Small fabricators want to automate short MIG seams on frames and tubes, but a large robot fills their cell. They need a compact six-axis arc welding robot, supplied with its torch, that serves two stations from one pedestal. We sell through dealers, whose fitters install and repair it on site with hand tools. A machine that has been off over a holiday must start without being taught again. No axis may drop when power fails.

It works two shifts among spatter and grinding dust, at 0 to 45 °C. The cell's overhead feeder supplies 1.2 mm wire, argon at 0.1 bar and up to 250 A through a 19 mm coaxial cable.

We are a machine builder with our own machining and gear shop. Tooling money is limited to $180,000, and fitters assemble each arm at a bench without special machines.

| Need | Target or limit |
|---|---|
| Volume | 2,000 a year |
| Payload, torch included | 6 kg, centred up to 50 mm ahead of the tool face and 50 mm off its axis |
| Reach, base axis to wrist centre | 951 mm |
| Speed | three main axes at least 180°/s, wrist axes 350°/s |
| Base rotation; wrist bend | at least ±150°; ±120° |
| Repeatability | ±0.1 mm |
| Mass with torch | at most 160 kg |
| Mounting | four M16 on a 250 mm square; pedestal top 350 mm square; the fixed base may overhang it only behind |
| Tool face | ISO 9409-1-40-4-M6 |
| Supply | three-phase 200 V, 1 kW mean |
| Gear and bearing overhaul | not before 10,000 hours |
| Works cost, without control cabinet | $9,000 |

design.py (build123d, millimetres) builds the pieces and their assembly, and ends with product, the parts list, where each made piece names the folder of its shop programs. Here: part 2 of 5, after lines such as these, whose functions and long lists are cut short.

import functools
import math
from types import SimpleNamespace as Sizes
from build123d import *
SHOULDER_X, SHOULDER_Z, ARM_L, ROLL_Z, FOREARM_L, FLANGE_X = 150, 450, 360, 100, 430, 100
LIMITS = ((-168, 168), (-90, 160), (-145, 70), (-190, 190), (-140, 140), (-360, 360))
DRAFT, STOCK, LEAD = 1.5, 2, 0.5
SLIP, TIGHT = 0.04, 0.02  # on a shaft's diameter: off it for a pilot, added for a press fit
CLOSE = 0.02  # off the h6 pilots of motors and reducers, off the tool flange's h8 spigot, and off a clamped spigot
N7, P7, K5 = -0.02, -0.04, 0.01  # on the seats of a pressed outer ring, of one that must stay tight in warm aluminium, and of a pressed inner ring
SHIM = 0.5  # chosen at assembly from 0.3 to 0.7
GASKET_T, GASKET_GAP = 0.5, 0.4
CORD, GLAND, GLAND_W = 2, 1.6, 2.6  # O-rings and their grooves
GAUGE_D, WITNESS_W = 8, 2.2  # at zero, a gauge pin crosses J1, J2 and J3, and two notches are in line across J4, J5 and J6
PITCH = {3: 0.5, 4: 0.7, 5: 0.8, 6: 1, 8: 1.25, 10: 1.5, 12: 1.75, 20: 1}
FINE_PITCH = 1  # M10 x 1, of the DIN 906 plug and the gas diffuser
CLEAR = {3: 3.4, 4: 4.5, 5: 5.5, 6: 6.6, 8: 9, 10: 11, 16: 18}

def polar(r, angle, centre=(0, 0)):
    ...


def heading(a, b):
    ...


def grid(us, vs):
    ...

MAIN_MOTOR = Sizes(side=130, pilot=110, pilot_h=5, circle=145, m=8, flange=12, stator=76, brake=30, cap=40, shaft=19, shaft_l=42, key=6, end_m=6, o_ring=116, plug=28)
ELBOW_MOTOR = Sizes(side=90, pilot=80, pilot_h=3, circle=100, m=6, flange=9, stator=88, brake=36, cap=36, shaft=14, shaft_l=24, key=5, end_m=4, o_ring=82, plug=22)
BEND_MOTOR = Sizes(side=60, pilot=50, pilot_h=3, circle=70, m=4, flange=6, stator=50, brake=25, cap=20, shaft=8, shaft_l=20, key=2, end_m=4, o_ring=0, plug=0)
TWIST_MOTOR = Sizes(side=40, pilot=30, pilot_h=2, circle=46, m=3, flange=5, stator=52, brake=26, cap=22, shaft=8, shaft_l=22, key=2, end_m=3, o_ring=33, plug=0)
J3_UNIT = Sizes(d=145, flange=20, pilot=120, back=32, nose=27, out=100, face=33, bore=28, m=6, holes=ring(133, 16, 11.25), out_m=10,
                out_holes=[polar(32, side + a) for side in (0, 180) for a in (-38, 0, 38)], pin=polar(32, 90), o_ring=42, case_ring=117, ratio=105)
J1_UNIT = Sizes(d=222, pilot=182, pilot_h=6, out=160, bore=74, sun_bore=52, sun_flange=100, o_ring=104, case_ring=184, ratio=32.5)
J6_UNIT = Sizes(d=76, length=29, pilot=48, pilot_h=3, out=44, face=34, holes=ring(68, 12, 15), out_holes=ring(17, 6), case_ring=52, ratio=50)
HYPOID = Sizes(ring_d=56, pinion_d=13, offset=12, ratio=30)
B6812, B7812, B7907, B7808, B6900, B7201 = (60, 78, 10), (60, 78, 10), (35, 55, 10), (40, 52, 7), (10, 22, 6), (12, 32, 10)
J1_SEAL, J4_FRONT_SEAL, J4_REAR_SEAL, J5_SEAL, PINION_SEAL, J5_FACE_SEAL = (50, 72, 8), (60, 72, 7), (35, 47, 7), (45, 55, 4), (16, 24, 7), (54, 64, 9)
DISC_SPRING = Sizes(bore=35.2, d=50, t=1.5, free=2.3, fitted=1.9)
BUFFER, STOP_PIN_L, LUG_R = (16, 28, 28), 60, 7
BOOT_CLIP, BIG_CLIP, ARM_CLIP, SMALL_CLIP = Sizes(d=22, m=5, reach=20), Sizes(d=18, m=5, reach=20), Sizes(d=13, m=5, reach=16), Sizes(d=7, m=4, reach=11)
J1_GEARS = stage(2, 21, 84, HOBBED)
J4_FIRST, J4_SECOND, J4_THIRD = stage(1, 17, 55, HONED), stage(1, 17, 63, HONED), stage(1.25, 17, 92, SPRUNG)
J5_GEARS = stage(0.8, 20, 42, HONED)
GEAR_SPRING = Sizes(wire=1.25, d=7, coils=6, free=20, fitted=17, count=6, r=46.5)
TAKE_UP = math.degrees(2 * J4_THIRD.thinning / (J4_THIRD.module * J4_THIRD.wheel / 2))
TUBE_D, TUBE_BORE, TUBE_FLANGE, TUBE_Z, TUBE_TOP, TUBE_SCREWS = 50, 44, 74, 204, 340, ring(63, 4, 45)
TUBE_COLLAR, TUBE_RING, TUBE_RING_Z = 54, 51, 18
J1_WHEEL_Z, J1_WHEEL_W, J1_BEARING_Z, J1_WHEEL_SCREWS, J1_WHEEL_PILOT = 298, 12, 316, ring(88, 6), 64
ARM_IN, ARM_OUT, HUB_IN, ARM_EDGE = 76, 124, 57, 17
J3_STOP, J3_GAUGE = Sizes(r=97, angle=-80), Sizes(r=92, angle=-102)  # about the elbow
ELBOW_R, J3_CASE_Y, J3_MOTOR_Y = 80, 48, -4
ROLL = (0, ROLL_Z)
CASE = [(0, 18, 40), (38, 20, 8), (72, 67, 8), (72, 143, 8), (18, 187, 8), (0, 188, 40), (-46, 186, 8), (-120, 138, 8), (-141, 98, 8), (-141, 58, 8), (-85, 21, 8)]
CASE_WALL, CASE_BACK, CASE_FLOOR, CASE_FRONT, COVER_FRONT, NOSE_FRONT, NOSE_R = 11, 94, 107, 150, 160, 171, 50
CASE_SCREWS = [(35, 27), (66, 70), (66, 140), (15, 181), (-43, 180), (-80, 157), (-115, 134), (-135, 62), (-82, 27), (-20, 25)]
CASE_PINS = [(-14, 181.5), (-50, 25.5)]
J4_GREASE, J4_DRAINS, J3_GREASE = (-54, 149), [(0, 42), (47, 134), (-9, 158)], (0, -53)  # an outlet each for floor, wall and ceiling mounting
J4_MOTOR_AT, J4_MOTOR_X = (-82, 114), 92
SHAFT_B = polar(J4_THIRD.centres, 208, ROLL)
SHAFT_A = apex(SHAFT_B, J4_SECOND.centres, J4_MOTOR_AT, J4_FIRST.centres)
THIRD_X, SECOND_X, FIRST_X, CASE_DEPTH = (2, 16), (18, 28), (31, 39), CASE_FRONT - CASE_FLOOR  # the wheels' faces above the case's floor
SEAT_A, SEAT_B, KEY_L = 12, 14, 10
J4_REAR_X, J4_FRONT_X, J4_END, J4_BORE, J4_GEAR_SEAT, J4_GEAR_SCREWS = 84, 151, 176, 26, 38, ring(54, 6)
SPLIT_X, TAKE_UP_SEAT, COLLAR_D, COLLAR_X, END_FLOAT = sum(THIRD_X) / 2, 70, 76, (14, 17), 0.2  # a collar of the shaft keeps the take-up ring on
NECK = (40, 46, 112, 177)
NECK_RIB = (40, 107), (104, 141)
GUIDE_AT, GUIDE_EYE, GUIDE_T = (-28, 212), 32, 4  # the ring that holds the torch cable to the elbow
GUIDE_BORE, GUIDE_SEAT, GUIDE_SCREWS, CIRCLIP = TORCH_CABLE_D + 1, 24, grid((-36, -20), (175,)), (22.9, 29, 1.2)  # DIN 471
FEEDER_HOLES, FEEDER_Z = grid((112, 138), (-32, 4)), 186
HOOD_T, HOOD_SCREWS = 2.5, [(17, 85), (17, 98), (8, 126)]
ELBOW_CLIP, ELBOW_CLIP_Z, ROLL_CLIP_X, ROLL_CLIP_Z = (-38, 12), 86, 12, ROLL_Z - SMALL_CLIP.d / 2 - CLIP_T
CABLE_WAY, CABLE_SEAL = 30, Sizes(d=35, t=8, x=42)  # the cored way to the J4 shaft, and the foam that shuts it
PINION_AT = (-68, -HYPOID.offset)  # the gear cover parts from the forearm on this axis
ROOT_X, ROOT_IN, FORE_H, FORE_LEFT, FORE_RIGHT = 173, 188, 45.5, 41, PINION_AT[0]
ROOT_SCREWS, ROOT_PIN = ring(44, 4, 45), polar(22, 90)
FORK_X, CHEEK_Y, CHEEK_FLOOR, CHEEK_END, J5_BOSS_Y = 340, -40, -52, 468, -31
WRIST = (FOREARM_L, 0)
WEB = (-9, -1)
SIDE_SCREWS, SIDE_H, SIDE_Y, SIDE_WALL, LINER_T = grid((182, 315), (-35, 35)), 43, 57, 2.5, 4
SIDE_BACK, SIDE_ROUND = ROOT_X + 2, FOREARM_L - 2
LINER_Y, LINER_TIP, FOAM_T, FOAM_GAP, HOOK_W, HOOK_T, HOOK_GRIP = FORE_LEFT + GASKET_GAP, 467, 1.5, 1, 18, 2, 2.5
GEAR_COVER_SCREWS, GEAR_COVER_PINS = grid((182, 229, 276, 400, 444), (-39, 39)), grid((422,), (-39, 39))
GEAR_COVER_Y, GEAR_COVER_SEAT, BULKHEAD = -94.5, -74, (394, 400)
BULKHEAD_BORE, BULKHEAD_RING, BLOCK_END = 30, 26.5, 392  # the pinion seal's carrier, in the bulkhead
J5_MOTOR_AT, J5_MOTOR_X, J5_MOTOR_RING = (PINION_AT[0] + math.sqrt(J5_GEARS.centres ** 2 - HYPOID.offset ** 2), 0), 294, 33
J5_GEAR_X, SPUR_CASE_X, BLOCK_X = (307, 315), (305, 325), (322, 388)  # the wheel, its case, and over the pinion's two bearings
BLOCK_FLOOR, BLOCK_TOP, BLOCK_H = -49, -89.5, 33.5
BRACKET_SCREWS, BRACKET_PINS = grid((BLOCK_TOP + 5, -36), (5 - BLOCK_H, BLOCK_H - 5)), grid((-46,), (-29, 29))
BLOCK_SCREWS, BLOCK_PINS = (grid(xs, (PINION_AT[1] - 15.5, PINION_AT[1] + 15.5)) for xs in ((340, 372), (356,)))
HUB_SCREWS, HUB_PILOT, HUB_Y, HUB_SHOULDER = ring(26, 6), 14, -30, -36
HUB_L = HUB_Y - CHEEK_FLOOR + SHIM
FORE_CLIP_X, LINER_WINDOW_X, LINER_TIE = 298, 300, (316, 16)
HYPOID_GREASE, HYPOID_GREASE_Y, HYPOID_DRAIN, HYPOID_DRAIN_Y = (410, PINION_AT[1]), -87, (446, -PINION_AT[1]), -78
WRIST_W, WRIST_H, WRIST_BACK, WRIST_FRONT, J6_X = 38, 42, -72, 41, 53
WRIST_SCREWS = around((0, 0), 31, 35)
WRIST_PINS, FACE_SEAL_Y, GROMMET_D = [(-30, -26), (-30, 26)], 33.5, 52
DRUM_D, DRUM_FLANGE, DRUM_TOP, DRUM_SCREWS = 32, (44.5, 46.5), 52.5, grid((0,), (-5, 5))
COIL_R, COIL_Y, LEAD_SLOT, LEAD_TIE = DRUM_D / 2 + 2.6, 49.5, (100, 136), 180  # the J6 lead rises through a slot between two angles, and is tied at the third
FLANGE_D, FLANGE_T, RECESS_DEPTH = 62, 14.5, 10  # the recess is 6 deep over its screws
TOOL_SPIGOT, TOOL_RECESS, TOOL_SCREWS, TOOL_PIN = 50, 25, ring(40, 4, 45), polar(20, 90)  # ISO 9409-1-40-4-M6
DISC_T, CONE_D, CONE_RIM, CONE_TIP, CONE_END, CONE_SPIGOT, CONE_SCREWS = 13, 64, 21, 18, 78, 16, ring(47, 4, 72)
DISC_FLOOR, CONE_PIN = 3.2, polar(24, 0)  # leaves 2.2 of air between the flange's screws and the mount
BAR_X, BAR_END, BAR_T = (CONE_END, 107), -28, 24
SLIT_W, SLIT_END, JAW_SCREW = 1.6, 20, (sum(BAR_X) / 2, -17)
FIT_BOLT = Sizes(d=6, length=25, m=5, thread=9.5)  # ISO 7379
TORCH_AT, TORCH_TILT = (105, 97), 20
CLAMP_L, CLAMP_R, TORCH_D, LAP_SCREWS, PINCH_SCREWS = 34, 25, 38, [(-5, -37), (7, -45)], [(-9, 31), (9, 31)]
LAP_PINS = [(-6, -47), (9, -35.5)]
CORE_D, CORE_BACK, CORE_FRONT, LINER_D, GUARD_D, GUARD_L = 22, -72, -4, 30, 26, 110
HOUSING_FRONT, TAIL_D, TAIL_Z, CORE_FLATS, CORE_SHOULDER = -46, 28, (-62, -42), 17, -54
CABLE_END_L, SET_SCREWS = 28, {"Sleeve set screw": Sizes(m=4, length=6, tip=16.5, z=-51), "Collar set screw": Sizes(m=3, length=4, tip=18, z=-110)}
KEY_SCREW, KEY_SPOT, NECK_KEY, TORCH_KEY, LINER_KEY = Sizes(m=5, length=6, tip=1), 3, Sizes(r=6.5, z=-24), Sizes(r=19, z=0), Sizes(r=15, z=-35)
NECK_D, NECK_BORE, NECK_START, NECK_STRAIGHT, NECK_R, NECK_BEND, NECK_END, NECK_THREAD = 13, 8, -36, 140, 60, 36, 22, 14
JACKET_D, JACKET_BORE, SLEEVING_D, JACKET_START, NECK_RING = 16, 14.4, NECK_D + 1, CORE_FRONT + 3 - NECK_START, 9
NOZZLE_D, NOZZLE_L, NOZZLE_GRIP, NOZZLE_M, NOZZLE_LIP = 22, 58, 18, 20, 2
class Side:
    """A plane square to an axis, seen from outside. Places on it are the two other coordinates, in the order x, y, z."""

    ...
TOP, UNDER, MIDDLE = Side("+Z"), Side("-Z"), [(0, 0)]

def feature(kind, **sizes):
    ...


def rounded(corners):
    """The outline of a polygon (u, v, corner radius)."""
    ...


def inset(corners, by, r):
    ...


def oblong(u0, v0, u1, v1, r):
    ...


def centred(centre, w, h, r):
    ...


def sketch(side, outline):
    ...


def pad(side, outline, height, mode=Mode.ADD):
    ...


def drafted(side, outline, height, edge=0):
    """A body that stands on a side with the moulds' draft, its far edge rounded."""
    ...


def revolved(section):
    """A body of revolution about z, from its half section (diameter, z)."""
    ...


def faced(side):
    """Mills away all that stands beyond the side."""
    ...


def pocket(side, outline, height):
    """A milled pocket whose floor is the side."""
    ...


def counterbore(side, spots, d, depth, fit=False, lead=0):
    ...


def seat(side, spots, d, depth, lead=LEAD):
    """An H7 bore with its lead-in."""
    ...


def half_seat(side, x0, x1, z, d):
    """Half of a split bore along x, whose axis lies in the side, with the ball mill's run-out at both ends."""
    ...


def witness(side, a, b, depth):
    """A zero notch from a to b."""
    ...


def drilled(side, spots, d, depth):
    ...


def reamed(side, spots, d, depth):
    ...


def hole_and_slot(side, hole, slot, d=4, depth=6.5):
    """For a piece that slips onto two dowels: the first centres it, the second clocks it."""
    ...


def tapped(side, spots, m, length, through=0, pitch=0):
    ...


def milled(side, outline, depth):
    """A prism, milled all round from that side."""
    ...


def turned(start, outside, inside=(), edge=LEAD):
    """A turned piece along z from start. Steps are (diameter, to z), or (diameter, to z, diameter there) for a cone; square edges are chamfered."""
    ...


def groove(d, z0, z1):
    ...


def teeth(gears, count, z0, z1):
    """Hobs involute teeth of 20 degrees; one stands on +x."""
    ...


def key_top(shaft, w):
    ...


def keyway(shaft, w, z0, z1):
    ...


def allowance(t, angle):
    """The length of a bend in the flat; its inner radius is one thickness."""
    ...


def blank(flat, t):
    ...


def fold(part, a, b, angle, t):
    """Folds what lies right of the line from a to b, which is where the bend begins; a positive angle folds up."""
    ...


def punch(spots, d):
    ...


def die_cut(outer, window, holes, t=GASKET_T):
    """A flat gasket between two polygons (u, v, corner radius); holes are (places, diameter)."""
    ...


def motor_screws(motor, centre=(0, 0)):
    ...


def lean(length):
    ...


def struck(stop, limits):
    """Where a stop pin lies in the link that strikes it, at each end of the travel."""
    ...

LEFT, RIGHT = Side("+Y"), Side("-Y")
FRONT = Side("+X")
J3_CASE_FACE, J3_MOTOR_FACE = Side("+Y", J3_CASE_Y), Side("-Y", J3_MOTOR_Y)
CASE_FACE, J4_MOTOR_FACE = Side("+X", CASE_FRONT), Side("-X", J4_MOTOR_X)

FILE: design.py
@functools.cache
def elbow_skin():
    gusset = rounded([(40, -66, 6), (140, 24, 6), (140, 70, 6), (0, 70, 6)])
    front = CASE_FRONT + 6
    behind, ahead = struck(J3_STOP, LIMITS[2])
    reach = BUFFER[1] / 2 - lean(HUB_IN - BUFFER[2])
    sector = rounded([(60, ahead[1] + reach, 4), (102, ahead[1] + reach, 4), (102, 29, 8), (80, 50, 12), (58, 72, 12), (39, 85, 6), (18, 73, 4)])
    with BuildPart() as skin:
        pad(FRONT.up(CASE_BACK - 1), rounded(CASE), 70)
        pad(TOP, rounded([(CASE_BACK, 0, 0), (CASE_BACK + 4, -145, 0), (front - 4, -145, 0), (front, 0, 0), (front - 2, 75, 0),
                          (CASE_BACK + 12, 75, 0), (CASE_BACK + 2, 60, 12)]), 200, Mode.INTERSECT)
        with BuildPart():
            add(drafted(LEFT, oblong(*NECK, 6), 45, 4))
            add(drafted(RIGHT, oblong(*NECK, 6), 34, 4))
            pad(FRONT, [(-40, 140, 0), (0, NECK[3] + 1, 0), (-40, NECK[3] + 1, 0)], 120, Mode.SUBTRACT)
        add(drafted(LEFT, [(0, 0, ELBOW_R)], J3_CASE_Y + STOCK, 4))
        add(drafted(RIGHT, [(0, 0, ELBOW_R)], STOCK - J3_MOTOR_Y, 4))
        add(drafted(LEFT, gusset, 18, 4))
        add(drafted(RIGHT, gusset, 3, 2))
        add(drafted(LEFT, sector, J3_CASE_Y - 1, 2))  # strikes the J3 stop in front
        add(drafted(LEFT, [(*polar(reach + LUG_R, 20, behind), LUG_R), (-35, 50, LUG_R), (-12, 77, LUG_R)], J3_CASE_Y - 1, 2))  # and behind
        add(drafted(LEFT, [(*polar(J3_GAUGE.r, J3_GAUGE.angle), 10), (*polar(66, J3_GAUGE.angle), 13)], 24, 2))
        with BuildPart():
            add(drafted(LEFT, [(*end, 5) for end in NECK_RIB], 72))
            pad(TOP, [(NECK_RIB[0][0], 0, 0), (112, 0, 0), (112, 72, 0), (NECK_RIB[0][0], 46, 0)], 200, Mode.INTERSECT)
        add(drafted(RIGHT, oblong(J4_MOTOR_X - 6, J4_MOTOR_AT[1] - 49, J4_MOTOR_X + 19, J4_MOTOR_AT[1] + 49, 7), 128, 3))
        add(drafted(RIGHT, oblong(J4_MOTOR_X - STOCK, 150, CASE_FLOOR, FEEDER_Z - 1, 3), 45, 2))  # pad for the cable guide
        add(drafted(LEFT, oblong(-1, 50, 46, 136, 6), J3_CASE_Y + STOCK - 0.5))  # lug for the hood
        add(drafted(LEFT, oblong(-64, 30, 10, ELBOW_CLIP_Z + 3, 6), 20, 2))
    return skin.part


@functools.cache
def elbow_rooms():
    with BuildPart() as gears:
        add(drafted(Side("-X", CASE_FRONT + 12), rounded(inset(CASE, CASE_WALL - 1, 14)), CASE_FRONT + 12 - CASE_FLOOR, 3))
        for spot in CASE_SCREWS:  # bosses for the cover's screws, and a pad under the feeder's
            pad(FRONT.up(CASE_FRONT - 18), [(*spot, 7)], 32, Mode.SUBTRACT)
        pad(FRONT.up(CASE_FLOOR - 2), oblong(-41, FEEDER_Z - 18, 13, FEEDER_Z, 4), 60, Mode.SUBTRACT)
        add(FRONT.at(*ROLL) * revolved([(0, 30), (CABLE_WAY, 30), (CABLE_WAY, 64), (41, 70), (41, 87), (49, 87), (49, 112), (0, 112)]))
        pad(LEFT.up(-20), oblong(-8, ROLL_CLIP_Z + STOCK, NECK[0] - 1, 142, 3), 50)
    with BuildPart() as reducer:
        add(LEFT.at() * revolved([(0, -12), (70, -12), (70, 15), (114, 15), (114, 56), (0, 56)]))
    return gears.part, reducer.part


def make_elbow_housing():
    floor, shafts = FRONT.up(CASE_FLOOR), [SHAFT_A, SHAFT_B]
    with BuildPart() as housing:
        add(elbow_skin())
        add(list(elbow_rooms()), mode=Mode.SUBTRACT)
        faced(CASE_FACE)
        counterbore(floor.up(1), [ROLL], B7907[1] + 5, CASE_FLOOR + 1 - J4_REAR_X - B7907[2])
        seat(FRONT.up(J4_REAR_X + B7907[2]), [ROLL], B7907[1] + P7, B7907[2], 0)
        seat(FRONT.up(J4_REAR_X), [ROLL], J4_REAR_SEAL[1], J4_REAR_SEAL[2] + 1, 0)
        seat(floor, shafts, B6900[1] + N7, B6900[2])
        counterbore(floor.up(-B6900[2]), shafts, 18, 1)
        tapped(CASE_FACE, CASE_SCREWS, 5, 12)
        reamed(CASE_FACE, CASE_PINS, 4, 6)
        pocket(J3_CASE_FACE, [(0, 0, ELBOW_R + 4), (40, 132, 12), (4, 132, 12)], 6)
        seat(J3_CASE_FACE, MIDDLE, J3_UNIT.pilot, J3_UNIT.back + 4, 1)
        seat(J3_CASE_FACE.up(-J3_UNIT.back - 4), MIDDLE, ELBOW_MOTOR.pilot, 19, 0)  # in one set-up with the reducer's seat
        reamed(LEFT.up(24), [polar(J3_GAUGE.r, J3_GAUGE.angle)], GAUGE_D, 25)
        drilled(J3_CASE_FACE, [(41, 72)], 4, 10)
        tapped(J3_CASE_FACE, J3_UNIT.holes, 6, 17)
        tapped(J3_CASE_FACE, HOOD_SCREWS, 6, 12)
        pocket(J3_MOTOR_FACE, centred((0, 0), 94, 94, 10.5), 3)
        counterbore(J3_MOTOR_FACE, MIDDLE, ELBOW_MOTOR.pilot, 1, lead=LEAD)
        tapped(J3_MOTOR_FACE, motor_screws(ELBOW_MOTOR), 6, 10.5)
        tapped(J3_MOTOR_FACE.up(STOCK), [J3_GREASE], 6, 8, 22)
        pocket(J4_MOTOR_FACE, oblong(-142, J4_MOTOR_AT[1] - 60, J4_MOTOR_AT[0] + 46, J4_MOTOR_AT[1] + 60, 10.5), 7)
        seat(J4_MOTOR_FACE, [J4_MOTOR_AT], ELBOW_MOTOR.pilot, ELBOW_MOTOR.pilot_h + 1)
        counterbore(J4_MOTOR_FACE.up(-4), [J4_MOTOR_AT], 28, 13)
        tapped(J4_MOTOR_FACE, motor_screws(ELBOW_MOTOR, J4_MOTOR_AT), 6, 10.5)
        pocket(J4_MOTOR_FACE, centred((GUIDE_AT[0] - 5, GUIDE_SCREWS[0][1] + 6), 45, 30, 8.5), STOCK + 1)
        tapped(J4_MOTOR_FACE, GUIDE_SCREWS, 6, 10.5)
        faced(TOP.up(FEEDER_Z))
        tapped(TOP.up(FEEDER_Z), FEEDER_HOLES, 6, 11)
        pocket(TOP.up(ELBOW_CLIP_Z), oblong(-76, -10, -12, 32, 8.5), 4)
        pocket(TOP.up(ROLL_CLIP_Z), oblong(-12, -12, 26, 24, 8.5), 3)
        tapped(TOP.up(ELBOW_CLIP_Z), [(ELBOW_CLIP[0] - ARM_CLIP.reach, ELBOW_CLIP[1])], 5, 10)
        tapped(TOP.up(ROLL_CLIP_Z), [(ROLL_CLIP_X, SMALL_CLIP.reach)], 4, 9)
    return housing.part


@functools.cache
def case_cover_skin():
    parting = CASE_FACE.up(-STOCK)
    with BuildPart() as skin:
        add(drafted(parting, rounded(CASE), COVER_FRONT - parting.level, 2))
        add(drafted(parting, [(*ROLL, NOSE_R)], NOSE_FRONT - parting.level, 3))
    return skin.part


def case_cover_room():
    return FRONT.at(*ROLL) * revolved([(0, CASE_FRONT - STOCK), (72, CASE_FRONT - STOCK), (56, NOSE_FRONT), (0, NOSE_FRONT)])


def make_gear_case_cover():
    inner, shafts = Side("-X", CASE_FRONT + GASKET_GAP), [SHAFT_A, SHAFT_B]
    bearing_end = J4_FRONT_X + B7812[2]
    with BuildPart() as cover:
        add(case_cover_skin())
        add(case_cover_room(), mode=Mode.SUBTRACT)
        faced(inner)
        seat(inner, [ROLL], B7812[1] + P7, bearing_end - inner.level)
        seat(Side("-X", bearing_end), [ROLL], J4_FRONT_SEAL[1], J4_FRONT_SEAL[2] + 1)
        counterbore(Side("-X", NOSE_FRONT - 2), [ROLL], 64, 3)
        seat(inner, shafts, B6900[1], B6900[2])  # the gasket's gap is the countershafts' end float
        counterbore(inner.up(-B6900[2]), shafts, 18, 1)
        counterbore(inner, [J4_MOTOR_AT], 18, 3)
        drilled(inner, CASE_SCREWS, CLEAR[5], 11)
        hole_and_slot(inner, *reversed(CASE_PINS))
        tapped(inner, [J4_GREASE, *J4_DRAINS], 6, 12)
        witness(FRONT.up(NOSE_FRONT), (0, ROLL_Z + FORE_H - 2), (0, ROLL_Z + NOSE_R + 2), 3)
    return cover.part


def make_gear_case_gasket():
    with BuildPart() as gasket:
        die_cut(CASE, inset(CASE, CASE_WALL + 1.5, 12), [(CASE_SCREWS, 5.2), (CASE_PINS, 4.2)])
    return gasket.part


def make_j4_cable_seal():
    with BuildPart() as seal:  # keeps dust and spatter out of the forearm; it is slit to go round the wrist's leads, which turn in it
        with BuildSketch():
            Circle(CABLE_SEAL.d / 2)
            punch(MIDDLE, SMALL_CLIP.d)
        extrude(amount=CABLE_SEAL.t)
    return seal.part


def make_cable_guide():
    with BuildPart() as guide:
        with BuildSketch(mode=Mode.PRIVATE) as flat:
            add(sketch(TOP, [*((*spot, 8) for spot in GUIDE_SCREWS), (*GUIDE_AT, GUIDE_EYE / 2)]))
            punch([GUIDE_AT], GUIDE_SEAT + 0.2)
            punch(GUIDE_SCREWS, CLEAR[6])
        blank(flat.sketch, GUIDE_T)
    return guide.part


def make_guide_bush():
    end = GUIDE_T + 3.5
    with BuildPart() as bush:  # the torch cable slides through it as the wrist draws on the overhead loop
        turned(-2.5, [(CIRCLIP[1], 0), (GUIDE_SEAT, end)], [(GUIDE_BORE + 4, 1, GUIDE_BORE), (GUIDE_BORE, end - 2), (GUIDE_BORE, end, GUIDE_BORE + 2)], 0.3)
        groove(CIRCLIP[0], GUIDE_T, GUIDE_T + CIRCLIP[2] + 0.1)
    return bush.part


def make_elbow_hood():
    t, bend = HOOD_T, allowance(HOOD_T, 90)
    front, top, low, ridge, tail = -42, 177, 118, (3, 177), (64, 122)  # the blank's x runs backward
    slope = heading(tail, ridge)
    a, b = polar(3, slope, tail), polar(-3, slope, ridge)
    with BuildPart() as hood:
        with BuildSketch(mode=Mode.PRIVATE) as flat:
            add(sketch(TOP, rounded([(-28, 77, 6), (-4, 77, 6), (-4, low + 3, 1), (0, low + 3, 1), (0, low - bend - 9, 2), (tail[0], low - bend - 9, 2), (*tail, 0), (*a, 0),
                                     (*polar(bend + 50, slope - 90, a), 3), (*polar(bend + 50, slope - 90, b), 3), (*b, 0), (ridge[0] - 1, top, 0),
                                     (ridge[0] - 1, top + bend + 50, 3), (front, top + bend + 50, 3), (front, low, 3), (-28, low - 8, 3)])))
            punch([(-x, z) for x, z in HOOD_SCREWS], CLEAR[6])
        blank(flat.sketch, t)
        fold(hood.part, (0, low), (tail[0], low), 90, t)
        fold(hood.part, a, b, -90, t)
        fold(hood.part, (ridge[0] - 1, top), (front, top), -90, t)
    return hood.part


# ---- Forearm
ROOT_FACE, LEFT_FACE, RIGHT_FACE = Side("-X", ROOT_X), Side("+Y", FORE_LEFT), Side("-Y", FORE_RIGHT)


def both(half):
    """A polygon from its lower half, mirrored about the forearm's axis."""
    return half + [(x, -z, r) for x, z, r in reversed(half)]


def cheek_corners(back, half):
    return both([(back, -half, 7), (CHEEK_END - 14, -half, 10), (CHEEK_END, -24, 10)])


# A bulkhead parts the dry room of the J5 motor from the hypoid set's grease bath
MOTOR_ROOM = both([(ROOT_IN + STOCK, -33.5, 6), (J5_MOTOR_X - 10, -33.5, 5), (J5_MOTOR_X - 4, -BLOCK_H - 2, 5), (BULKHEAD[0], -BLOCK_H - 2, 5)])
RING_ROOM = both([(BULKHEAD[1], -33.5, 6), (CHEEK_END - 22, -33.5, 12), (CHEEK_END - 7, -16, 12)])
GEAR_COVER = cheek_corners(ROOT_X, FORE_H - 0.5)
CABLE_ROOM = both([(ROOT_IN + STOCK, -37, 6), (298, -37, 6), (308, -28, 6), (324, -28, 6), (FORK_X - 8, -18, 6)])
SIDE_OUTLINE = [(SIDE_BACK + 5, 5 - SIDE_H, 5), (SIDE_ROUND, 0, SIDE_H), (SIDE_BACK + 5, SIDE_H - 5, 5)]
SIDE_RIM = Side("+Y", LINER_Y + LINER_T + FOAM_GAP)


@functools.cache
def forearm_skin():
    back, inner, outer = ROOT_X - 4, Side("+Y", CHEEK_Y), Side("-Y", CHEEK_Y)
    with BuildPart() as skin:
        add(drafted(inner, rounded(both([(back, -FORE_H, 7), (FORK_X - 17, -FORE_H, 8), (FORK_X + 1, -23, 8)])), FORE_LEFT + STOCK - CHEEK_Y))
        add(drafted(outer, rounded(cheek_corners(back, FORE_H)), CHEEK_Y - FORE_RIGHT + STOCK))
        add(drafted(inner, [(*WRIST, 33)], J5_BOSS_Y - CHEEK_Y, 1))
        add(drafted(Side("-Y", FORE_LEFT + STOCK), rounded(CABLE_ROOM), FORE_LEFT + STOCK - WEB[1] - 1, 3), mode=Mode.SUBTRACT)
    return skin.part


@functools.cache
def forearm_rooms():
    mouth = Side("+Y", FORE_RIGHT - STOCK - 1)
    with BuildPart() as dry:
        add(drafted(mouth, rounded(MOTOR_ROOM), WEB[0] - 1 - mouth.level, 1.5))
        pad(TOP.up(-50), rounded([(FORK_X - 9, BLOCK_FLOOR - STOCK, 2), (500, BLOCK_FLOOR - STOCK, 0), (500, 0, 0), (FORK_X - 11, 0, 0)]), 100, Mode.SUBTRACT)
    with BuildPart() as bath:
        add(drafted(mouth, rounded(RING_ROOM), CHEEK_FLOOR - 1.5 - mouth.level, 1.5))
        add(drafted(mouth, [(*WRIST, 22)], J5_BOSS_Y - mouth.level))
    return [dry.part, bath.part]

def make_forearm():
    floor, bed, boss = Side("-Y", CHEEK_FLOOR), Side("-Y", BLOCK_FLOOR), Side("+Y", J5_BOSS_Y)
    with BuildPart() as forearm:
        add(forearm_skin())
        add(forearm_rooms(), mode=Mode.SUBTRACT)
        faced(LEFT_FACE)
        pocket(Side("+Y", -24), oblong(ROOT_IN, -31.7, 262, 31.7, 8.1), FORE_LEFT + 24)  # window to the J5 motor, and the seat of the root screws
        pocket(Side("+Y", WEB[1]), oblong(FORE_CLIP_X - 12, -12, FORE_CLIP_X + 12, 22, 8.5), 2)
        seat(boss, [WRIST], J5_SEAL[1], J5_SEAL[2] + 0.5)
        seat(boss.up(-4.5), [WRIST], B7808[1] + N7, B7808[2] + 0.5, 0)
        counterbore(boss.up(-12), [WRIST], B7808[1] - 4, 3)
        witness(Side("+Y", CHEEK_Y), (FOREARM_L, FORE_H - 2), (FOREARM_L, FORE_H + 2), 3)
        tapped(LEFT_FACE, SIDE_SCREWS, 4, 10)
        tapped(Side("+Y", WEB[1]), [(FORE_CLIP_X, SMALL_CLIP.reach)], 4, 11)
        faced(RIGHT_FACE)
        pocket(bed, oblong(BLOCK_X[0], -BLOCK_H - 0.5, BLOCK_END + 0.5, 12, 5.5), 4)
        counterbore(floor.up(2), [WRIST], HYPOID.ring_d + 3, 2)
        seat(floor, [WRIST], B7808[1] + N7, B7808[2])
        half_seat(Side("-Y", PINION_AT[0]), BULKHEAD[0] - 1, BULKHEAD[1] + 1, PINION_AT[1], BULKHEAD_BORE)
        tapped(RIGHT_FACE, GEAR_COVER_SCREWS, 4, 12)
        reamed(RIGHT_FACE, GEAR_COVER_PINS, 4, 6)
        tapped(bed, BLOCK_SCREWS, 4, 11)
        reamed(bed, BLOCK_PINS, 4, 6)
        faced(ROOT_FACE)
        seat(ROOT_FACE, MIDDLE, B7812[0], J4_END - ROOT_X)
        counterbore(Side("-X", J4_END), MIDDLE, J4_BORE, 13)
        drilled(Side("-X", J4_END), ROOT_SCREWS, CLEAR[8], 13)
        reamed(Side("-X", J4_END), [ROOT_PIN], 4, 6.5)
        witness(ROOT_FACE, (0, FORE_H - 2), (0, FORE_H + 2), 3)
        drilled(FRONT.up(FORK_X + 1), ROOT_SCREWS, 12, 20)  # the driver's way to the root screws
    return forearm.part


def gear_cover_roof(less):
    return rounded([(ROOT_X - 5, -78 + less, 0), (285, GEAR_COVER_Y + less, 80), (396, GEAR_COVER_Y + less, 60), (CHEEK_END + 5, -75 + less, 0),
                    (CHEEK_END + 5, -50, 0), (ROOT_X - 5, -50, 0)])


@functools.cache
def gear_cover_skin():
    with BuildPart() as skin:
        add(drafted(RIGHT_FACE.up(-STOCK), rounded(GEAR_COVER), 40))
        pad(TOP.up(-50), gear_cover_roof(0), 100, Mode.INTERSECT)
        fillet([e for e in skin.edges() if e.bounding_box().max.Y < FORE_RIGHT - 2 and (abs(e.center().Z) > 5 or not 200 < e.center().X < 450)], 4)
    return skin.part


@functools.cache
def gear_cover_rooms():
    with BuildPart() as rooms:
        for room in (MOTOR_ROOM, RING_ROOM):
            add(drafted(RIGHT_FACE.up(-STOCK - 1), rounded(room), 40))
        pad(TOP.up(-50), gear_cover_roof(4), 100, Mode.INTERSECT)
        for (x, z), land in ((HYPOID_GREASE, HYPOID_GREASE_Y), (HYPOID_DRAIN, HYPOID_DRAIN_Y)):
            add(drafted(Side("+Y", GEAR_COVER_Y), [(x - 8, z, 9), (x, z, 9)], land + 6.5 - GEAR_COVER_Y, 1), mode=Mode.SUBTRACT)
    return list(rooms.solids())


def make_j5_gear_cover():
    rim = Side("+Y", FORE_RIGHT)
    with BuildPart() as cover:  # lies metal to metal, on two dowels and flange sealant
        add(gear_cover_skin())
        add(gear_cover_rooms(), mode=Mode.SUBTRACT)
        faced(rim)
        half_seat(Side("+Y", PINION_AT[0]), BULKHEAD[0] - 1, BULKHEAD[1] + 1, PINION_AT[1], BULKHEAD_BORE)
        drilled(rim, GEAR_COVER_SCREWS, CLEAR[4], 7)
        hole_and_slot(rim, *GEAR_COVER_PINS)
        for x, z in GEAR_COVER_SCREWS:
            pocket(Side("-Y", GEAR_COVER_SEAT), [(x, z + math.copysign(2, z), 5.7), (x, z + math.copysign(12, z), 5.7)], 22)
        for spot, land in ((HYPOID_GREASE, HYPOID_GREASE_Y), (HYPOID_DRAIN, HYPOID_DRAIN_Y)):
            counterbore(Side("-Y", land).up(7), [spot], 13, 7)
            tapped(Side("-Y", land), [spot], 6, 10)
    return cover.part


def side_corners(less, tip):
    """The side cover's outline as a polygon, set in by less, its round end cut flat at tip."""
    r = SIDE_H - less
    angle = math.acos((tip - SIDE_ROUND) / r)
    return both([(SIDE_BACK + less, -r, max(5 - less, 2.5)), (SIDE_ROUND + r * math.tan(math.pi / 4 - angle / 2), -r, r - 2), (tip, -r * math.sin(angle), 3)])


def make_cable_liner():
    with BuildPart() as liner:  # keeps the J6 leads off the wrist body, and bears the face seal and the side cover's free end
        with BuildSketch(mode=Mode.PRIVATE) as flat:
            add(sketch(TOP, rounded(side_corners(0, LINER_TIP))))
            add(sketch(TOP, oblong(ROOT_IN + 4, -26, LINER_WINDOW_X, 26, 6)), mode=Mode.SUBTRACT)
            punch([(LINER_TIE[0], LINER_TIE[1] + z) for z in (-4, 4)], 4)
            punch([WRIST], GROMMET_D)
            punch(SIDE_SCREWS, CLEAR[4])
        blank(flat.sketch, LINER_T)
    return liner.part


def make_liner_gasket():
    with BuildPart() as gasket:  # between forearm and liner
        die_cut(both([(SIDE_BACK, -SIDE_H, 5), (FORK_X - 18, -SIDE_H, 6), (FORK_X - 1.5, -22, 6)]), CABLE_ROOM, [(SIDE_SCREWS, CLEAR[4])])
    return gasket.part


def make_side_gasket():
    with BuildPart() as gasket:  # between liner and side cover
        die_cut(side_corners(0, LINER_TIP), side_corners(3.4, LINER_TIP - 3.4), [], FOAM_T)
    return gasket.part


def side_cover_body(wall):
    """The cover's outside, or with a wall the room under it."""
    outline = rounded(side_corners(wall, LINER_TIP - wall)) if wall else SIDE_OUTLINE
    with BuildPart() as body:
        add(drafted(SIDE_RIM, outline, SIDE_Y - wall - SIDE_RIM.level, 4 - wall))
        for x, z in SIDE_SCREWS:
            r, out = 5.5 + wall, math.copysign(15, z)
            well = centred((x - 15, z + out), 30 + 2 * r, 30 + 2 * r, r) if x < ROOT_IN else [(x, z, r), (x, z + out, r)]
            add(drafted(Side("-Y", SIDE_Y), well, SIDE_Y - SIDE_RIM.level - SIDE_WALL + 2 * wall), mode=Mode.SUBTRACT)
    return body.part


def side_cover_feet():
    """What stands below the rim: a hook round the liner's tip, and a pad at each screw that sets the gasket's squeeze."""
    under_rim = Side("-Y", SIDE_RIM.level)
    return [drafted(under_rim, oblong(LINER_TIP - HOOK_GRIP, -HOOK_W / 2, LINER_TIP + 3, HOOK_W / 2, 1), SIDE_RIM.level - LINER_Y + HOOK_T),
            *(drafted(under_rim, [(*spot, 3.5)], FOAM_GAP) for spot in SIDE_SCREWS)]


def make_side_cover():
    throat = LINER_TIP + 0.4
    with BuildPart() as cover:
        add(side_cover_body(0))
        add(side_cover_body(SIDE_WALL), mode=Mode.SUBTRACT)
        add(side_cover_feet())
        feature("slit", side=Side("-Y", SIDE_RIM.level), ends=grid((throat,), (HOOK_W / 2, -HOOK_W / 2)), w=LINER_T + FOAM_GAP, d=25)
        pad(Side("-Y", SIDE_RIM.level), oblong(throat - 4, -HOOK_W / 2, throat, HOOK_W / 2, 0), LINER_T + FOAM_GAP, Mode.SUBTRACT)  # the hook's throat
        plain(SIDE_RIM.up(SIDE_WALL), SIDE_SCREWS, CLEAR[4], SIDE_WALL + FOAM_GAP)
    return cover.part


# ---- Wrist
WRIST_FACE = Side("+X", WRIST_FRONT)


@functools.cache
def wrist_skin():
    return drafted(Side("-X", WRIST_FRONT + STOCK), centred((0, 0), 2 * WRIST_W, 2 * WRIST_H, 8), WRIST_FRONT + STOCK - WRIST_BACK, 4)


@functools.cache
def wrist_room():
    outline = rounded(both([(-24, -35, 7), (22, -35, 7), (29, -28, 7)]))
    return drafted(Side("-X", WRIST_FRONT + STOCK + 1), outline, WRIST_FRONT - WRIST_BACK - 3, 3)


def make_wrist_body():
    with BuildPart() as wrist:
        add(wrist_skin())
        add(wrist_room(), mode=Mode.SUBTRACT)
        faced(WRIST_FACE)
        tapped(WRIST_FACE, WRIST_SCREWS, 4, 10)
        reamed(WRIST_FACE, WRIST_PINS, 4, 6)
        counterbore(RIGHT.up(WRIST_W), MIDDLE, 70, WRIST_W + HUB_Y)
        seat(Side("-Y", HUB_Y), MIDDLE, HUB_PILOT, 9)
        tapped(Side("-Y", HUB_Y), HUB_SCREWS, 5, 10)
        witness(RIGHT.up(WRIST_W), (0, WRIST_H - 4), (0, WRIST_H + 2), 6)
        counterbore(LEFT.up(WRIST_W), MIDDLE, J5_FACE_SEAL[1], WRIST_W - FACE_SEAL_Y)
        pocket(LEFT.up(FACE_SEAL_Y - 8), [(*polar(COIL_R, angle), 5.5) for angle in LEAD_SLOT], 8)
        tapped(LEFT.up(FACE_SEAL_Y), DRUM_SCREWS, 3, 7)
    return wrist.part


def make_lead_drum():
    top = TOP.up(DRUM_TOP)
    with BuildPart() as drum:  # turns with the wrist; the J6 lead is tied to it, and lies round it like a clock spring
        turned(FACE_SEAL_Y, [(18, DRUM_FLANGE[0]), (GROMMET_D - 6, DRUM_FLANGE[1]), (DRUM_D, DRUM_TOP)])
        pocket(TOP.up(DRUM_FLANGE[0] - 1), [(*polar(DRUM_D / 2 + 8.5, -angle), 6.5) for angle in (LEAD_SLOT[0] + 5, LEAD_TIE - 8)], DRUM_TOP - DRUM_FLANGE[0] + 1)
        drilled(top, [polar(DRUM_D / 2 - 4.5, -LEAD_TIE)], 3.5, 9)
        counterbore(top, DRUM_SCREWS, 6, DRUM_TOP - DRUM_FLANGE[0])
        drilled(TOP.up(DRUM_FLANGE[0]), DRUM_SCREWS, CLEAR[3], 12)
    return drum.part


def make_cable_tube():
    with BuildPart() as tube:
        turned(0, [(TUBE_FLANGE - SLIP, 5), (TUBE_COLLAR - 0.1, TUBE_RING_Z + 6), (TUBE_D, TUBE_TOP - TUBE_Z)], [(TUBE_BORE, TUBE_TOP - TUBE_Z)], 1)
        groove(TUBE_COLLAR - 2 * GLAND, TUBE_RING_Z - GLAND_W / 2, TUBE_RING_Z + GLAND_W / 2)
        drilled(UNDER, TUBE_SCREWS, CLEAR[4], 6)
    return tube.part


def make_j1_centre_gear():
    shoulder = J1_BEARING_Z - J1_WHEEL_Z
    top = shoulder + B6812[2]
    with BuildPart() as gear:
        turned(0, [(J1_GEARS.wheel_d, J1_WHEEL_W), (B6812[0] + 6, shoulder), (B6812[0] + K5, top)], [(J1_WHEEL_PILOT, 3), (J1_UNIT.sun_bore, top)])
        drilled(TOP.up(J1_WHEEL_W), J1_WHEEL_SCREWS, CLEAR[5], J1_WHEEL_W + 1)
        teeth(J1_GEARS, J1_GEARS.wheel, 0, J1_WHEEL_W)
    return gear.part


def motor_pinion(motor, gears, hub, width):
    start, end = motor.pilot_h + 1, motor.shaft_l + 1
    with BuildPart() as pinion:
        turned(start, [(hub, end - width), (gears.pinion_d, end)], [(motor.shaft, end)], 0.3)
        keyway(motor.shaft, motor.key, start, end)
        teeth(gears, gears.pinion, end - width, end)
    return pinion.part


def make_j1_pinion():
    return motor_pinion(MAIN_MOTOR, J1_GEARS, 32, J1_WHEEL_W + 1)


def make_j5_pinion():
    return motor_pinion(BEND_MOTOR, J5_GEARS, 14, J5_GEAR_X[1] - J5_GEAR_X[0] + 1)


J4_PINION_END = CASE_FLOOR + FIRST_X[1] + 1 - J4_MOTOR_X


def make_j4_pinion():
    motor, end = ELBOW_MOTOR, J4_PINION_END
    with BuildPart() as pinion:
        turned(6, [(24, 30), (J4_FIRST.pinion_d, end)], [(motor.shaft, motor.shaft_l), (CLEAR[4], end)], 0.3)
        groove(14, 30, end - 10)
        pocket(FRONT.up(motor.shaft / 2 - 1), [(0, 2, motor.key / 2), (0, motor.shaft_l - 2, motor.key / 2)], 6)  # the key's slot
        teeth(J4_FIRST, J4_FIRST.pinion, end - 10, end)
    return pinion.part


def key_outline(middle):
    return [(0, middle - KEY_L / 2 + 2, 2), (0, middle + KEY_L / 2 - 2, 2)]


def pinion_shaft(gears, faces, wheel_seat):
    start, end, shoulder = faces[0] - 1, faces[1] + 1, B6900[0] + 3
    beyond = [(wheel_seat + TIGHT, end + 13), (shoulder - 1, CASE_DEPTH)] if wheel_seat > shoulder else [(wheel_seat + TIGHT, CASE_DEPTH)]
    with BuildPart() as shaft:
        turned(-B6900[2], [(B6900[0], 0), (shoulder, start), (gears.pinion_d, end), *beyond, (B6900[0] + K5, CASE_DEPTH + B6900[2])], edge=0.3)
        pocket(FRONT.up(key_top(wheel_seat, 4) - 4), key_outline(end + 7), 2.6)
        teeth(gears, gears.pinion, start, end)
    return shaft.part


def make_j4_second_shaft():
    return pinion_shaft(J4_SECOND, SECOND_X, SEAT_A)


def make_j4_third_shaft():
    return pinion_shaft(J4_THIRD, THIRD_X, SEAT_B)


def keyed_wheel(gears, start, faces, bore):
    end = faces[1] + 2
    with BuildPart() as wheel:
        turned(start, [(bore + 9, faces[0]), (gears.wheel_d, faces[1]), (bore + 9, end)], [(bore, end)], 0.3)
        keyway(bore, 4, start, end)
        teeth(gears, gears.wheel, *faces)
    return wheel.part


def make_j4_first_wheel():
    return keyed_wheel(J4_FIRST, SECOND_X[1] + 1, FIRST_X, SEAT_A)


def make_j4_second_wheel():
    return keyed_wheel(J4_SECOND, THIRD_X[1] + 1, SECOND_X, SEAT_B)


def spring_pockets(side, way, turn=0):
    """Half of each gear spring's room, of its free length. Gear and ring have theirs shifted opposite ways, so that each bears on one end."""
    spring, r = GEAR_SPRING, 2.6
    outline = centred((spring.r, way * (spring.free - spring.fitted) / 2), spring.d + 2 * r, spring.free, r)
    for k in range(spring.count):
        angle = turn + 360 * (k + 0.5) / spring.count
        pocket(side.up(-spring.d / 2 - 0.2), [(*polar(v, angle + 90, polar(u, angle)), r) for u, v, _ in outline], spring.d / 2 + 0.2)


def make_j4_output_gear():
    back = Side("-Z", THIRD_X[0])
    with BuildPart() as gear:
        turned(THIRD_X[0], [(J4_THIRD.wheel_d, SPLIT_X), (TAKE_UP_SEAT - SLIP, COLLAR_X[0])], [(J4_GEAR_SEAT, COLLAR_X[0])])
        counterbore(back, J4_GEAR_SCREWS, 11, 7)
        drilled(back.up(-7), J4_GEAR_SCREWS, CLEAR[6], 6)
        drilled(back, [(GEAR_SPRING.r, 0)], 5, 8)  # for the pin that keeps the ring wound until the pinion is in
        spring_pockets(TOP.up(SPLIT_X), 1)
        teeth(J4_THIRD, J4_THIRD.wheel, THIRD_X[0], SPLIT_X)
    return gear.part


def make_j4_take_up_ring():
    back = Side("-Z", SPLIT_X)
    with BuildPart() as gear:
        turned(SPLIT_X, [(J4_THIRD.wheel_d, THIRD_X[1])], [(TAKE_UP_SEAT, COLLAR_X[0] - END_FLOAT), (COLLAR_D + 1, THIRD_X[1])])
        spring_pockets(back, -1, -TAKE_UP)
        drilled(back, [(GEAR_SPRING.r, 0)], 5, 8)
        teeth(J4_THIRD, J4_THIRD.wheel, SPLIT_X, THIRD_X[1])
    return gear.part


def make_gear_spring():
    with BuildPart() as spring:
        add(sleeve(GEAR_SPRING.d - 2 * GEAR_SPRING.wire, GEAR_SPRING.d, 0, GEAR_SPRING.fitted))
    return spring.part


def make_j4_shaft():
    rear, front, end = (x - CASE_FLOOR for x in (J4_REAR_X, J4_FRONT_X, J4_END))
    shoulder = rear + B7907[2] + 2 * DISC_SPRING.fitted + SHIM
    with BuildPart() as shaft:  # its journals are js5, so that the springs can push the inner rings along
        turned(rear - 10, [(B7907[0], shoulder), (J4_GEAR_SEAT - CLOSE, COLLAR_X[0]), (COLLAR_D, COLLAR_X[1]), (B7812[0] + 6, front), (B7812[0], front + B7812[2]), (B7812[0] - SLIP, end)], [(J4_BORE, end)])
        tapped(Side("-Z", COLLAR_X[0]), J4_GEAR_SCREWS, 6, 13)
        tapped(TOP.up(end), ROOT_SCREWS, 8, 15)
        reamed(TOP.up(end), [ROOT_PIN], 4, 6)
    return shaft.part


def make_j5_wheel():
    width, end = J5_GEAR_X[1] - J5_GEAR_X[0], BLOCK_X[0] - J5_GEAR_X[0]
    with BuildPart() as wheel:
        turned(0, [(J5_GEARS.wheel_d, width), (B7201[0] + 5, end)], [(13, 5), (BEND_MOTOR.shaft, end)], 0.3)
        keyway(BEND_MOTOR.shaft, BEND_MOTOR.key, 5, end)
        teeth(J5_GEARS, J5_GEARS.wheel, 0, width)
    return wheel.part


def make_j5_spacer():
    length = BLOCK_X[1] - BLOCK_X[0] - 2 * B7201[2]
    with BuildPart() as spacer:  # sorted by length to its block, it sets the preload of the pinion's bearings
        turned(0, [(B7201[0] + 4, length)], [(B7201[0] + 0.1, length)], 0.3)
    return spacer.part


def make_j5_hub():
    with BuildPart() as hub:  # a shim on each side of its bearings sets their preload and the ring gear's backlash
        turned(-5, [(HUB_PILOT - SLIP, 0), (J5_SEAL[0], HUB_Y - HUB_SHOULDER - SHIM), (B7808[0], HUB_L), (HUB_PILOT - SLIP, HUB_L + 3.5)])
        drilled(TOP.up(HUB_L), HUB_SCREWS, CLEAR[5], HUB_L + 1)
    return hub.part


def make_j5_motor_bracket():
    front, back, t = FRONT.up(SPUR_CASE_X[0]), Side("-X", J5_MOTOR_X), SPUR_CASE_X[0] - J5_MOTOR_X
    edge = J5_MOTOR_AT[0] + BEND_MOTOR.side / 2
    with BuildPart() as bracket:  # the lid of the spur case, on two dowels and flange sealant
        milled(front, rounded(both([(BLOCK_TOP, -BLOCK_H, 2), (-30, -BLOCK_H, 6), (edge, -BEND_MOTOR.side / 2, 3)])), t)
        hole_and_slot(front, *BRACKET_PINS)
        seat(back, [J5_MOTOR_AT], BEND_MOTOR.pilot, BEND_MOTOR.pilot_h + 0.2)
        counterbore(back.up(-BEND_MOTOR.pilot_h), [J5_MOTOR_AT], J5_MOTOR_RING + 2 * CORD, GLAND)
        counterbore(back.up(-BEND_MOTOR.pilot_h - GLAND), [J5_MOTOR_AT], 24, 7)
        counterbore(back, BRACKET_SCREWS, 8, 4.5)
        drilled(back.up(-4.5), BRACKET_SCREWS, CLEAR[4], t - 3.5)
        tapped(back, motor_screws(BEND_MOTOR, J5_MOTOR_AT), 4, 7)
    return bracket.part


def make_j5_pinion_block():
    top, bed, (back, step), side, foot = Side("-Y", BLOCK_TOP), Side("+Y", BLOCK_FLOOR), SPUR_CASE_X, 2 * PINION_AT[1] + BLOCK_H, -30
    with BuildPart() as block:  # its spur case is packed with grease for life
        milled(top, rounded([(back, -BLOCK_H, 1), (BLOCK_END, -BLOCK_H, 5), (BLOCK_END, side, 5), (step, side, 8.5), (step, BLOCK_H, 2), (back, BLOCK_H, 1)]), foot - BLOCK_TOP)
        counterbore(top, BLOCK_SCREWS, 8, 9)
        drilled(top.up(-9), BLOCK_SCREWS, CLEAR[4], BLOCK_FLOOR - BLOCK_TOP - 8)
        pocket(bed, oblong(step, -BLOCK_H - 12, BLOCK_X[1] + 12, BLOCK_H, 10.5), foot - BLOCK_FLOOR)
        hole_and_slot(bed, *BLOCK_PINS)
        pocket(Side("-X", BLOCK_X[0]), [(*PINION_AT, J5_GEARS.wheel_d / 2 + 0.9), (*J5_MOTOR_AT, 12.5)], BLOCK_X[0] - back)
        tapped(Side("-X", back), BRACKET_SCREWS, 4, 11)
        reamed(Side("-X", back), BRACKET_PINS, 4, 6)
        for end, depth in ((Side("-X", BLOCK_X[0]), B7201[2]), (Side("+X", BLOCK_END), BLOCK_END - BLOCK_X[1] + B7201[2])):
            seat(end, [PINION_AT], B7201[1] + N7, depth)
            counterbore(end.up(-depth), [PINION_AT], 26, 1)
        drilled(end.up(-depth - 1), [PINION_AT], 18, BLOCK_X[1] - BLOCK_X[0] - 2 * B7201[2])
    return block.part


def make_seal_carrier():
    middle = sum(BULKHEAD) / 2
    with BuildPart() as carrier:  # holds the pinion's seal in a whole bore, against a shoulder and true to the bearings; an O-ring seals it in the bulkhead
        turned(BLOCK_X[1], [(B7201[1] + TIGHT, BLOCK_END), (BULKHEAD_BORE - 0.2, BULKHEAD[1])], [(26, BLOCK_X[1] + 2), (20, BULKHEAD[1] - PINION_SEAL[2]), (PINION_SEAL[1], BULKHEAD[1])], 0.3)
        groove(BULKHEAD_BORE - 2 * GLAND, middle - GLAND_W / 2, middle + GLAND_W / 2)
    return carrier.part


def make_j6_plate():
    front, back = FRONT.up(J6_X), Side("-X", WRIST_FRONT)
    with BuildPart() as plate:
        milled(front, centred((0, 0), 2 * WRIST_W, 2 * WRIST_H, 6), J6_X - WRIST_FRONT)
        seat(front, MIDDLE, J6_UNIT.pilot, J6_UNIT.pilot_h + 0.5)
        seat(front.up(-3.5), MIDDLE, TWIST_MOTOR.pilot, 9.5)
        drilled(front, WRIST_SCREWS, CLEAR[4], 13)
        tapped(front, J6_UNIT.holes, 3, 7.5)
        witness(front, (0, WRIST_H - 1), (0, WRIST_H + 2), 4)
        tapped(back, motor_screws(TWIST_MOTOR), 3, 6)
        hole_and_slot(back, *WRIST_PINS)
    return plate.part


def make_tool_flange():
    with BuildPart() as flange:  # ISO 9409-1-40-4-M6
        turned(-FLANGE_T, [(FLANGE_D, -6), (TOOL_SPIGOT - CLOSE, 0)], [(J6_UNIT.out, J6_X + J6_UNIT.face - FLANGE_X), (7, -RECESS_DEPTH), (TOOL_RECESS, 0)])
        drilled(TOP.up(-RECESS_DEPTH), J6_UNIT.out_holes, CLEAR[4], 4)
        tapped(TOP, TOOL_SCREWS, 6, 16)
        reamed(TOP, [TOOL_PIN], 6, 8)
        witness(TOP.up(-6), (0, FLANGE_D / 2 - 1), (0, FLANGE_D / 2 + 2), 3)
    return flange.part


# ---- Torch and its mount
KEY_SIDE = Side("-X")


def make_insulating_disc():
    with BuildPart() as disc:
        turned(-5, [(FLANGE_D, DISC_T)], [(TOOL_SPIGOT, 0), (20, DISC_T)])
        counterbore(TOP.up(DISC_T), TOOL_SCREWS, 12.5, DISC_T - DISC_FLOOR)
        drilled(TOP.up(DISC_FLOOR), TOOL_SCREWS, CLEAR[6], DISC_FLOOR + 1)
        tapped(TOP.up(DISC_T), CONE_SCREWS, 4, 9.6)
        reamed(TOP.up(DISC_T), [TOOL_PIN], 6, DISC_T + 1)
        reamed(TOP.up(DISC_T), [CONE_PIN], 4, 6)
    return disc.part


def make_torch_mount():
    with BuildPart() as cone:
        turned(DISC_T - 3, [(20 - SLIP, DISC_T), (CONE_D, CONE_RIM), (CONE_D, CONE_END, CONE_TIP), (CONE_SPIGOT - CLOSE, BAR_X[1] - 2)])
        counterbore(TOP.up(CONE_RIM + 36), CONE_SCREWS, 10, 36.5)
        for x, y in CONE_SCREWS:  # a land in place of the wells' feather edge
            pocket(TOP.up(CONE_RIM + 6), [(x, y, 5.2), (1.3 * x, 1.3 * y, 5.2)], 30)
        drilled(Side("-Z", DISC_T), CONE_SCREWS, CLEAR[4], 9)
        reamed(Side("-Z", DISC_T), [CONE_PIN], 4, 6.5)
        reamed(FRONT.up(CONE_SPIGOT / 2), [(0, sum(BAR_X) / 2)], FIT_BOLT.d, CONE_SPIGOT + 1)
    return cone.part


def beside_torch(s, h):
    """A place s along the torch and h out from it, in the flange's frame."""
    return polar(h, 90 - TORCH_TILT, polar(s, -TORCH_TILT, TORCH_AT))


def make_torch_bracket():
    def end(x):
        return x, TORCH_AT[1] - (CLAMP_R + 6) / math.cos(math.radians(TORCH_TILT)) - (x - TORCH_AT[0]) * math.tan(math.radians(TORCH_TILT)), 2
    face, middle = LEFT.up(BAR_T / 2), sum(BAR_X) / 2
    with BuildPart() as bracket:
        milled(face, rounded([(BAR_X[0], BAR_END, 3), (BAR_X[1], BAR_END, 3), end(BAR_X[1]), end(BAR_X[0])]), BAR_T)
        counterbore(face, [beside_torch(*p) for p in LAP_SCREWS], 10, 5)
        drilled(face.up(-5), [beside_torch(*p) for p in LAP_SCREWS], CLEAR[5], BAR_T / 2 - 4)
        reamed(face, [(middle, 0)], FIT_BOLT.d, BAR_T + 1)
        pocket(RIGHT, oblong(BAR_X[0] - 12, 40, BAR_X[1] + 12, 90, 8.5), BAR_T / 2)
        hole_and_slot(RIGHT, *(beside_torch(*p) for p in LAP_PINS))
        counterbore(RIGHT.up(BAR_T / 2), [JAW_SCREW], 10, 5)
        drilled(RIGHT.up(BAR_T / 2 - 5), [JAW_SCREW], CLEAR[5], BAR_T / 2 - 5)
        tapped(RIGHT.up(BAR_T / 2 - 5), [JAW_SCREW], 5, 15.5, 16.5)
        reamed(Side("-X", BAR_X[0]), MIDDLE, CONE_SPIGOT, BAR_X[1] - BAR_X[0] + 1)
        feature("slit", side=LEFT.up(-SLIT_W / 2), ends=grid(BAR_X, (SLIT_END,)), w=SLIT_W, d=125)  # jaw screw and fit bolt draw the two jaws onto the spigot
        pad(LEFT.up(-SLIT_W / 2), oblong(BAR_X[0], BAR_END, BAR_X[1], SLIT_END, 0), SLIT_W, Mode.SUBTRACT)
    return bracket.part


def make_torch_clamp():
    face, bore = FRONT.up(CLAMP_L / 2), (0, 0, CLAMP_R)
    with BuildPart() as clamp:
        milled(face, [(-10, -51, 1), (-1, -51, 1), (5.5, -30.2, -5.5), bore, (14.5, 27, -5.5), (8, 36, 1), (-8, 36, 1), (-14.5, 27, -5.5), bore, (-16.5, -25.9, -5.5)], CLAMP_L)
        seat(face, MIDDLE, TORCH_D, CLAMP_L + 1)
        tapped(LEFT, LAP_SCREWS, 5, 13)
        reamed(LEFT, LAP_PINS, 4, 6)
        drilled(LEFT.up(9), PINCH_SCREWS, CLEAR[5], 9)
        tapped(RIGHT.up(9), PINCH_SCREWS, 5, 11)
        tapped(RIGHT.up(CLAMP_R), [(TORCH_KEY.z, 0)], KEY_SCREW.m, 8)
        pocket(TOP.up(18), centred((0, 0), CLAMP_L + 10, 5.4, 2.6), 19)  # the slit
    return clamp.part


def make_torch_housing():
    with BuildPart() as housing:
        turned(-120, [(TORCH_D, HOUSING_FRONT)], [(GUARD_D - 0.09, -100), (CORE_D + 1, TAIL_Z[0] - 0.5), (TAIL_D, HOUSING_FRONT)])
        for screw in SET_SCREWS.values():
            counterbore(KEY_SIDE.up(TORCH_D / 2 + 1), [(0, screw.z)], screw.m + 0.2, TORCH_D / 2 + 1 - screw.tip)
    return housing.part


def make_torch_insulator():
    with BuildPart() as insulator:
        turned(TAIL_Z[0], [(TAIL_D - 0.1, TAIL_Z[1]), (LINER_D - SLIP, CLAMP_L / 2)], [(12, CORE_SHOULDER), (CORE_D, CLAMP_L / 2)], 0.3)
        pocket(Side("-Z", CORE_SHOULDER + LEAD), centred((0, 0), CORE_FLATS + SLIP, CORE_D + 0.2, 4.1), CORE_SHOULDER + LEAD - TAIL_Z[0])  # stops and clocks the core by its flats
        drilled(KEY_SIDE.up(LINER_D / 2 + 1), [(0, NECK_KEY.z)], 7, 7)
        drilled(KEY_SIDE.up(LINER_KEY.r), [(0, LINER_KEY.z)], KEY_SPOT, 1.2)
    return insulator.part


def set_screw_hole(name):
    screw = SET_SCREWS[name]
    tapped(Side("-X", -screw.tip - screw.length - 1), [(0, screw.z)], screw.m, screw.length + 3)

def make_torch_sleeve():
    with BuildPart() as sleeve:
        turned(-55, [(46, -43), (TORCH_D + 2, -CLAMP_L / 2), (TORCH_D - SLIP, CLAMP_L / 2)], [(TORCH_D + 0.1, HOUSING_FRONT), (TAIL_D, TAIL_Z[1]), (LINER_D, CLAMP_L / 2)], 0.3)
        set_screw_hole("Sleeve set screw")
        tapped(KEY_SIDE.up(TORCH_D / 2 + 1), [(0, LINER_KEY.z)], KEY_SCREW.m, 8)
        drilled(KEY_SIDE.up(TORCH_D / 2 + 1), [(0, NECK_KEY.z)], 7, 7)  # the key's way to the neck's screw
        drilled(KEY_SIDE.up(TORCH_KEY.r), [(0, TORCH_KEY.z)], KEY_SPOT, 1.2)
    return sleeve.part


def make_torch_collar():
    with BuildPart() as collar:
        turned(-122, [(44, -102)], [(GUARD_D + 1, -120), (TORCH_D + 0.1, -102)], 1)
        set_screw_hole("Collar set screw")
    return collar.part


def make_torch_core():
    with BuildPart() as core:  # leads current, gas and wire from the cable to the neck, which plugs into it
        turned(CORE_BACK, [(CORE_D + 0.05, CORE_FRONT)], [(8, NECK_START - GLAND), (NECK_D + 0.1, CORE_FRONT)])
        for way in ("+X", "-X"):  # flats for the spanner that holds against the cable's
            pocket(Side(way).up(CORE_FLATS / 2), oblong(-14, CORE_BACK - 6, 14, CORE_SHOULDER, 5.5), 3)
        tapped(Side("-Z", CORE_BACK), MIDDLE, 12, 18)
        tapped(KEY_SIDE.up(CORE_D / 2 + 1), [(0, NECK_KEY.z)], KEY_SCREW.m, 8)
    return core.part


def make_neck_bush():
    with BuildPart() as bush:  # steadies the neck and covers the live core
        turned(CORE_FRONT, [(CORE_D + 0.08, CLAMP_L / 2), (CORE_D + 3, CLAMP_L / 2 + 2)], [(JACKET_D + 0.3, CLAMP_L / 2 + 2)])
    return bush.part


NECK_TIP = Pos(NECK_STRAIGHT, 0, -NECK_R) * Rot(0, NECK_BEND, 0) * FRONT.at(0, NECK_R, NECK_END)


def neck_tube(start, bore, outside):
    """Conductor, insulating sleeve and dead jacket are slid into one another straight, with 0.4 of play, and then bent as one."""
    bend = [polar(NECK_R, 90 - NECK_BEND * k, (NECK_STRAIGHT, -NECK_R)) for k in (0, 0.5, 1)]
    with BuildPart(mode=Mode.PRIVATE) as tube:
        with BuildLine(Plane.XZ):
            Line((start, 0), bend[0])
            ThreePointArc(*bend)
            Line(bend[2], polar(NECK_END, -NECK_BEND, bend[2]))
        with BuildSketch(Plane.YZ.offset(start)):
            Circle(outside / 2)
            Circle(bore / 2, mode=Mode.SUBTRACT)
        sweep()
    add(tube.part)


def make_torch_neck():
    with BuildPart() as neck:  # the conductor
        neck_tube(0, NECK_BORE, NECK_D)
        add([NECK_TIP * sleeve(0, 10 - less, -NECK_THREAD - 2 * less, 0) for less in (0, FINE_PITCH)], mode=Mode.SUBTRACT)  # M10 x 1 for the diffuser
        drilled(RIGHT.up(NECK_KEY.r), [(NECK_KEY.z - NECK_START, 0)], KEY_SPOT, 1)
    return neck.part


def make_neck_insulation():
    with BuildPart() as sleeving:
        neck_tube(CORE_FRONT - NECK_START, NECK_D, SLEEVING_D)
    return sleeving.part


def make_neck_jacket():
    with BuildPart() as jacket:
        neck_tube(JACKET_START, JACKET_BORE, JACKET_D)
    return jacket.part


def make_gas_diffuser():
    with BuildPart() as diffuser:  # seats on the neck; its collar keeps the nozzle's insulator on
        turned(-12, [(8.5, -11, 10), (10, 0), (13, NOZZLE_LIP), (15, 10), (11, 20)], [(5, 20)], 0.3)
        groove(8.6, -2, 0)
        feature("thread", size=10, pitch=FINE_PITCH, z0=-12, z1=-2)
        tapped(TOP.up(20), MIDDLE, 6, 10)
        for way in ("+X", "-X"):  # flats for a 13 mm spanner
            pocket(Side(way).up(6.5), oblong(-10, 4, 10, 11, 3.1), 1)
        drilled(FRONT.up(6.5), [(0, 7)], 3, 14)
        drilled(Side("-Z", -12), MIDDLE, 5.5, 20)  # the gas's way round the liner; 34 mm2 of brass are left at the thread's root
    return diffuser.part


def make_nozzle_seat():
    with BuildPart() as bush:
        turned(-NOZZLE_GRIP - 3, [(NOZZLE_D + 2, -NOZZLE_GRIP), (NOZZLE_M, 0)], [(JACKET_D + 0.1, 0)], 0.7)
        groove(NOZZLE_M - 1.5, -NOZZLE_GRIP, 2.5 - NOZZLE_GRIP)
        feature("thread", size=NOZZLE_M, pitch=PITCH[NOZZLE_M], z0=2.5 - NOZZLE_GRIP, z1=0)
    return bush.part


def make_nozzle_insulator():
    with BuildPart() as cup:  # keeps spatter from bridging diffuser and jacket, and carries no load
        turned(0, [(NOZZLE_M - 1.2, 5.5)], [(13.1, NOZZLE_LIP), (15.1, 5.5)], 0.3)
    return cup.part


def make_gas_nozzle():
    end = NOZZLE_L - NOZZLE_GRIP
    with BuildPart() as nozzle:
        turned(-NOZZLE_GRIP, [(NOZZLE_D, end - 16), (NOZZLE_D, end, 19)], [(NOZZLE_D - 3, end - 16), (NOZZLE_D - 3, end - 2, 16), (16, end)], 0.3)
        tapped(Side("-Z", -NOZZLE_GRIP), MIDDLE, NOZZLE_M, NOZZLE_GRIP + NOZZLE_LIP + 2)
    return nozzle.part
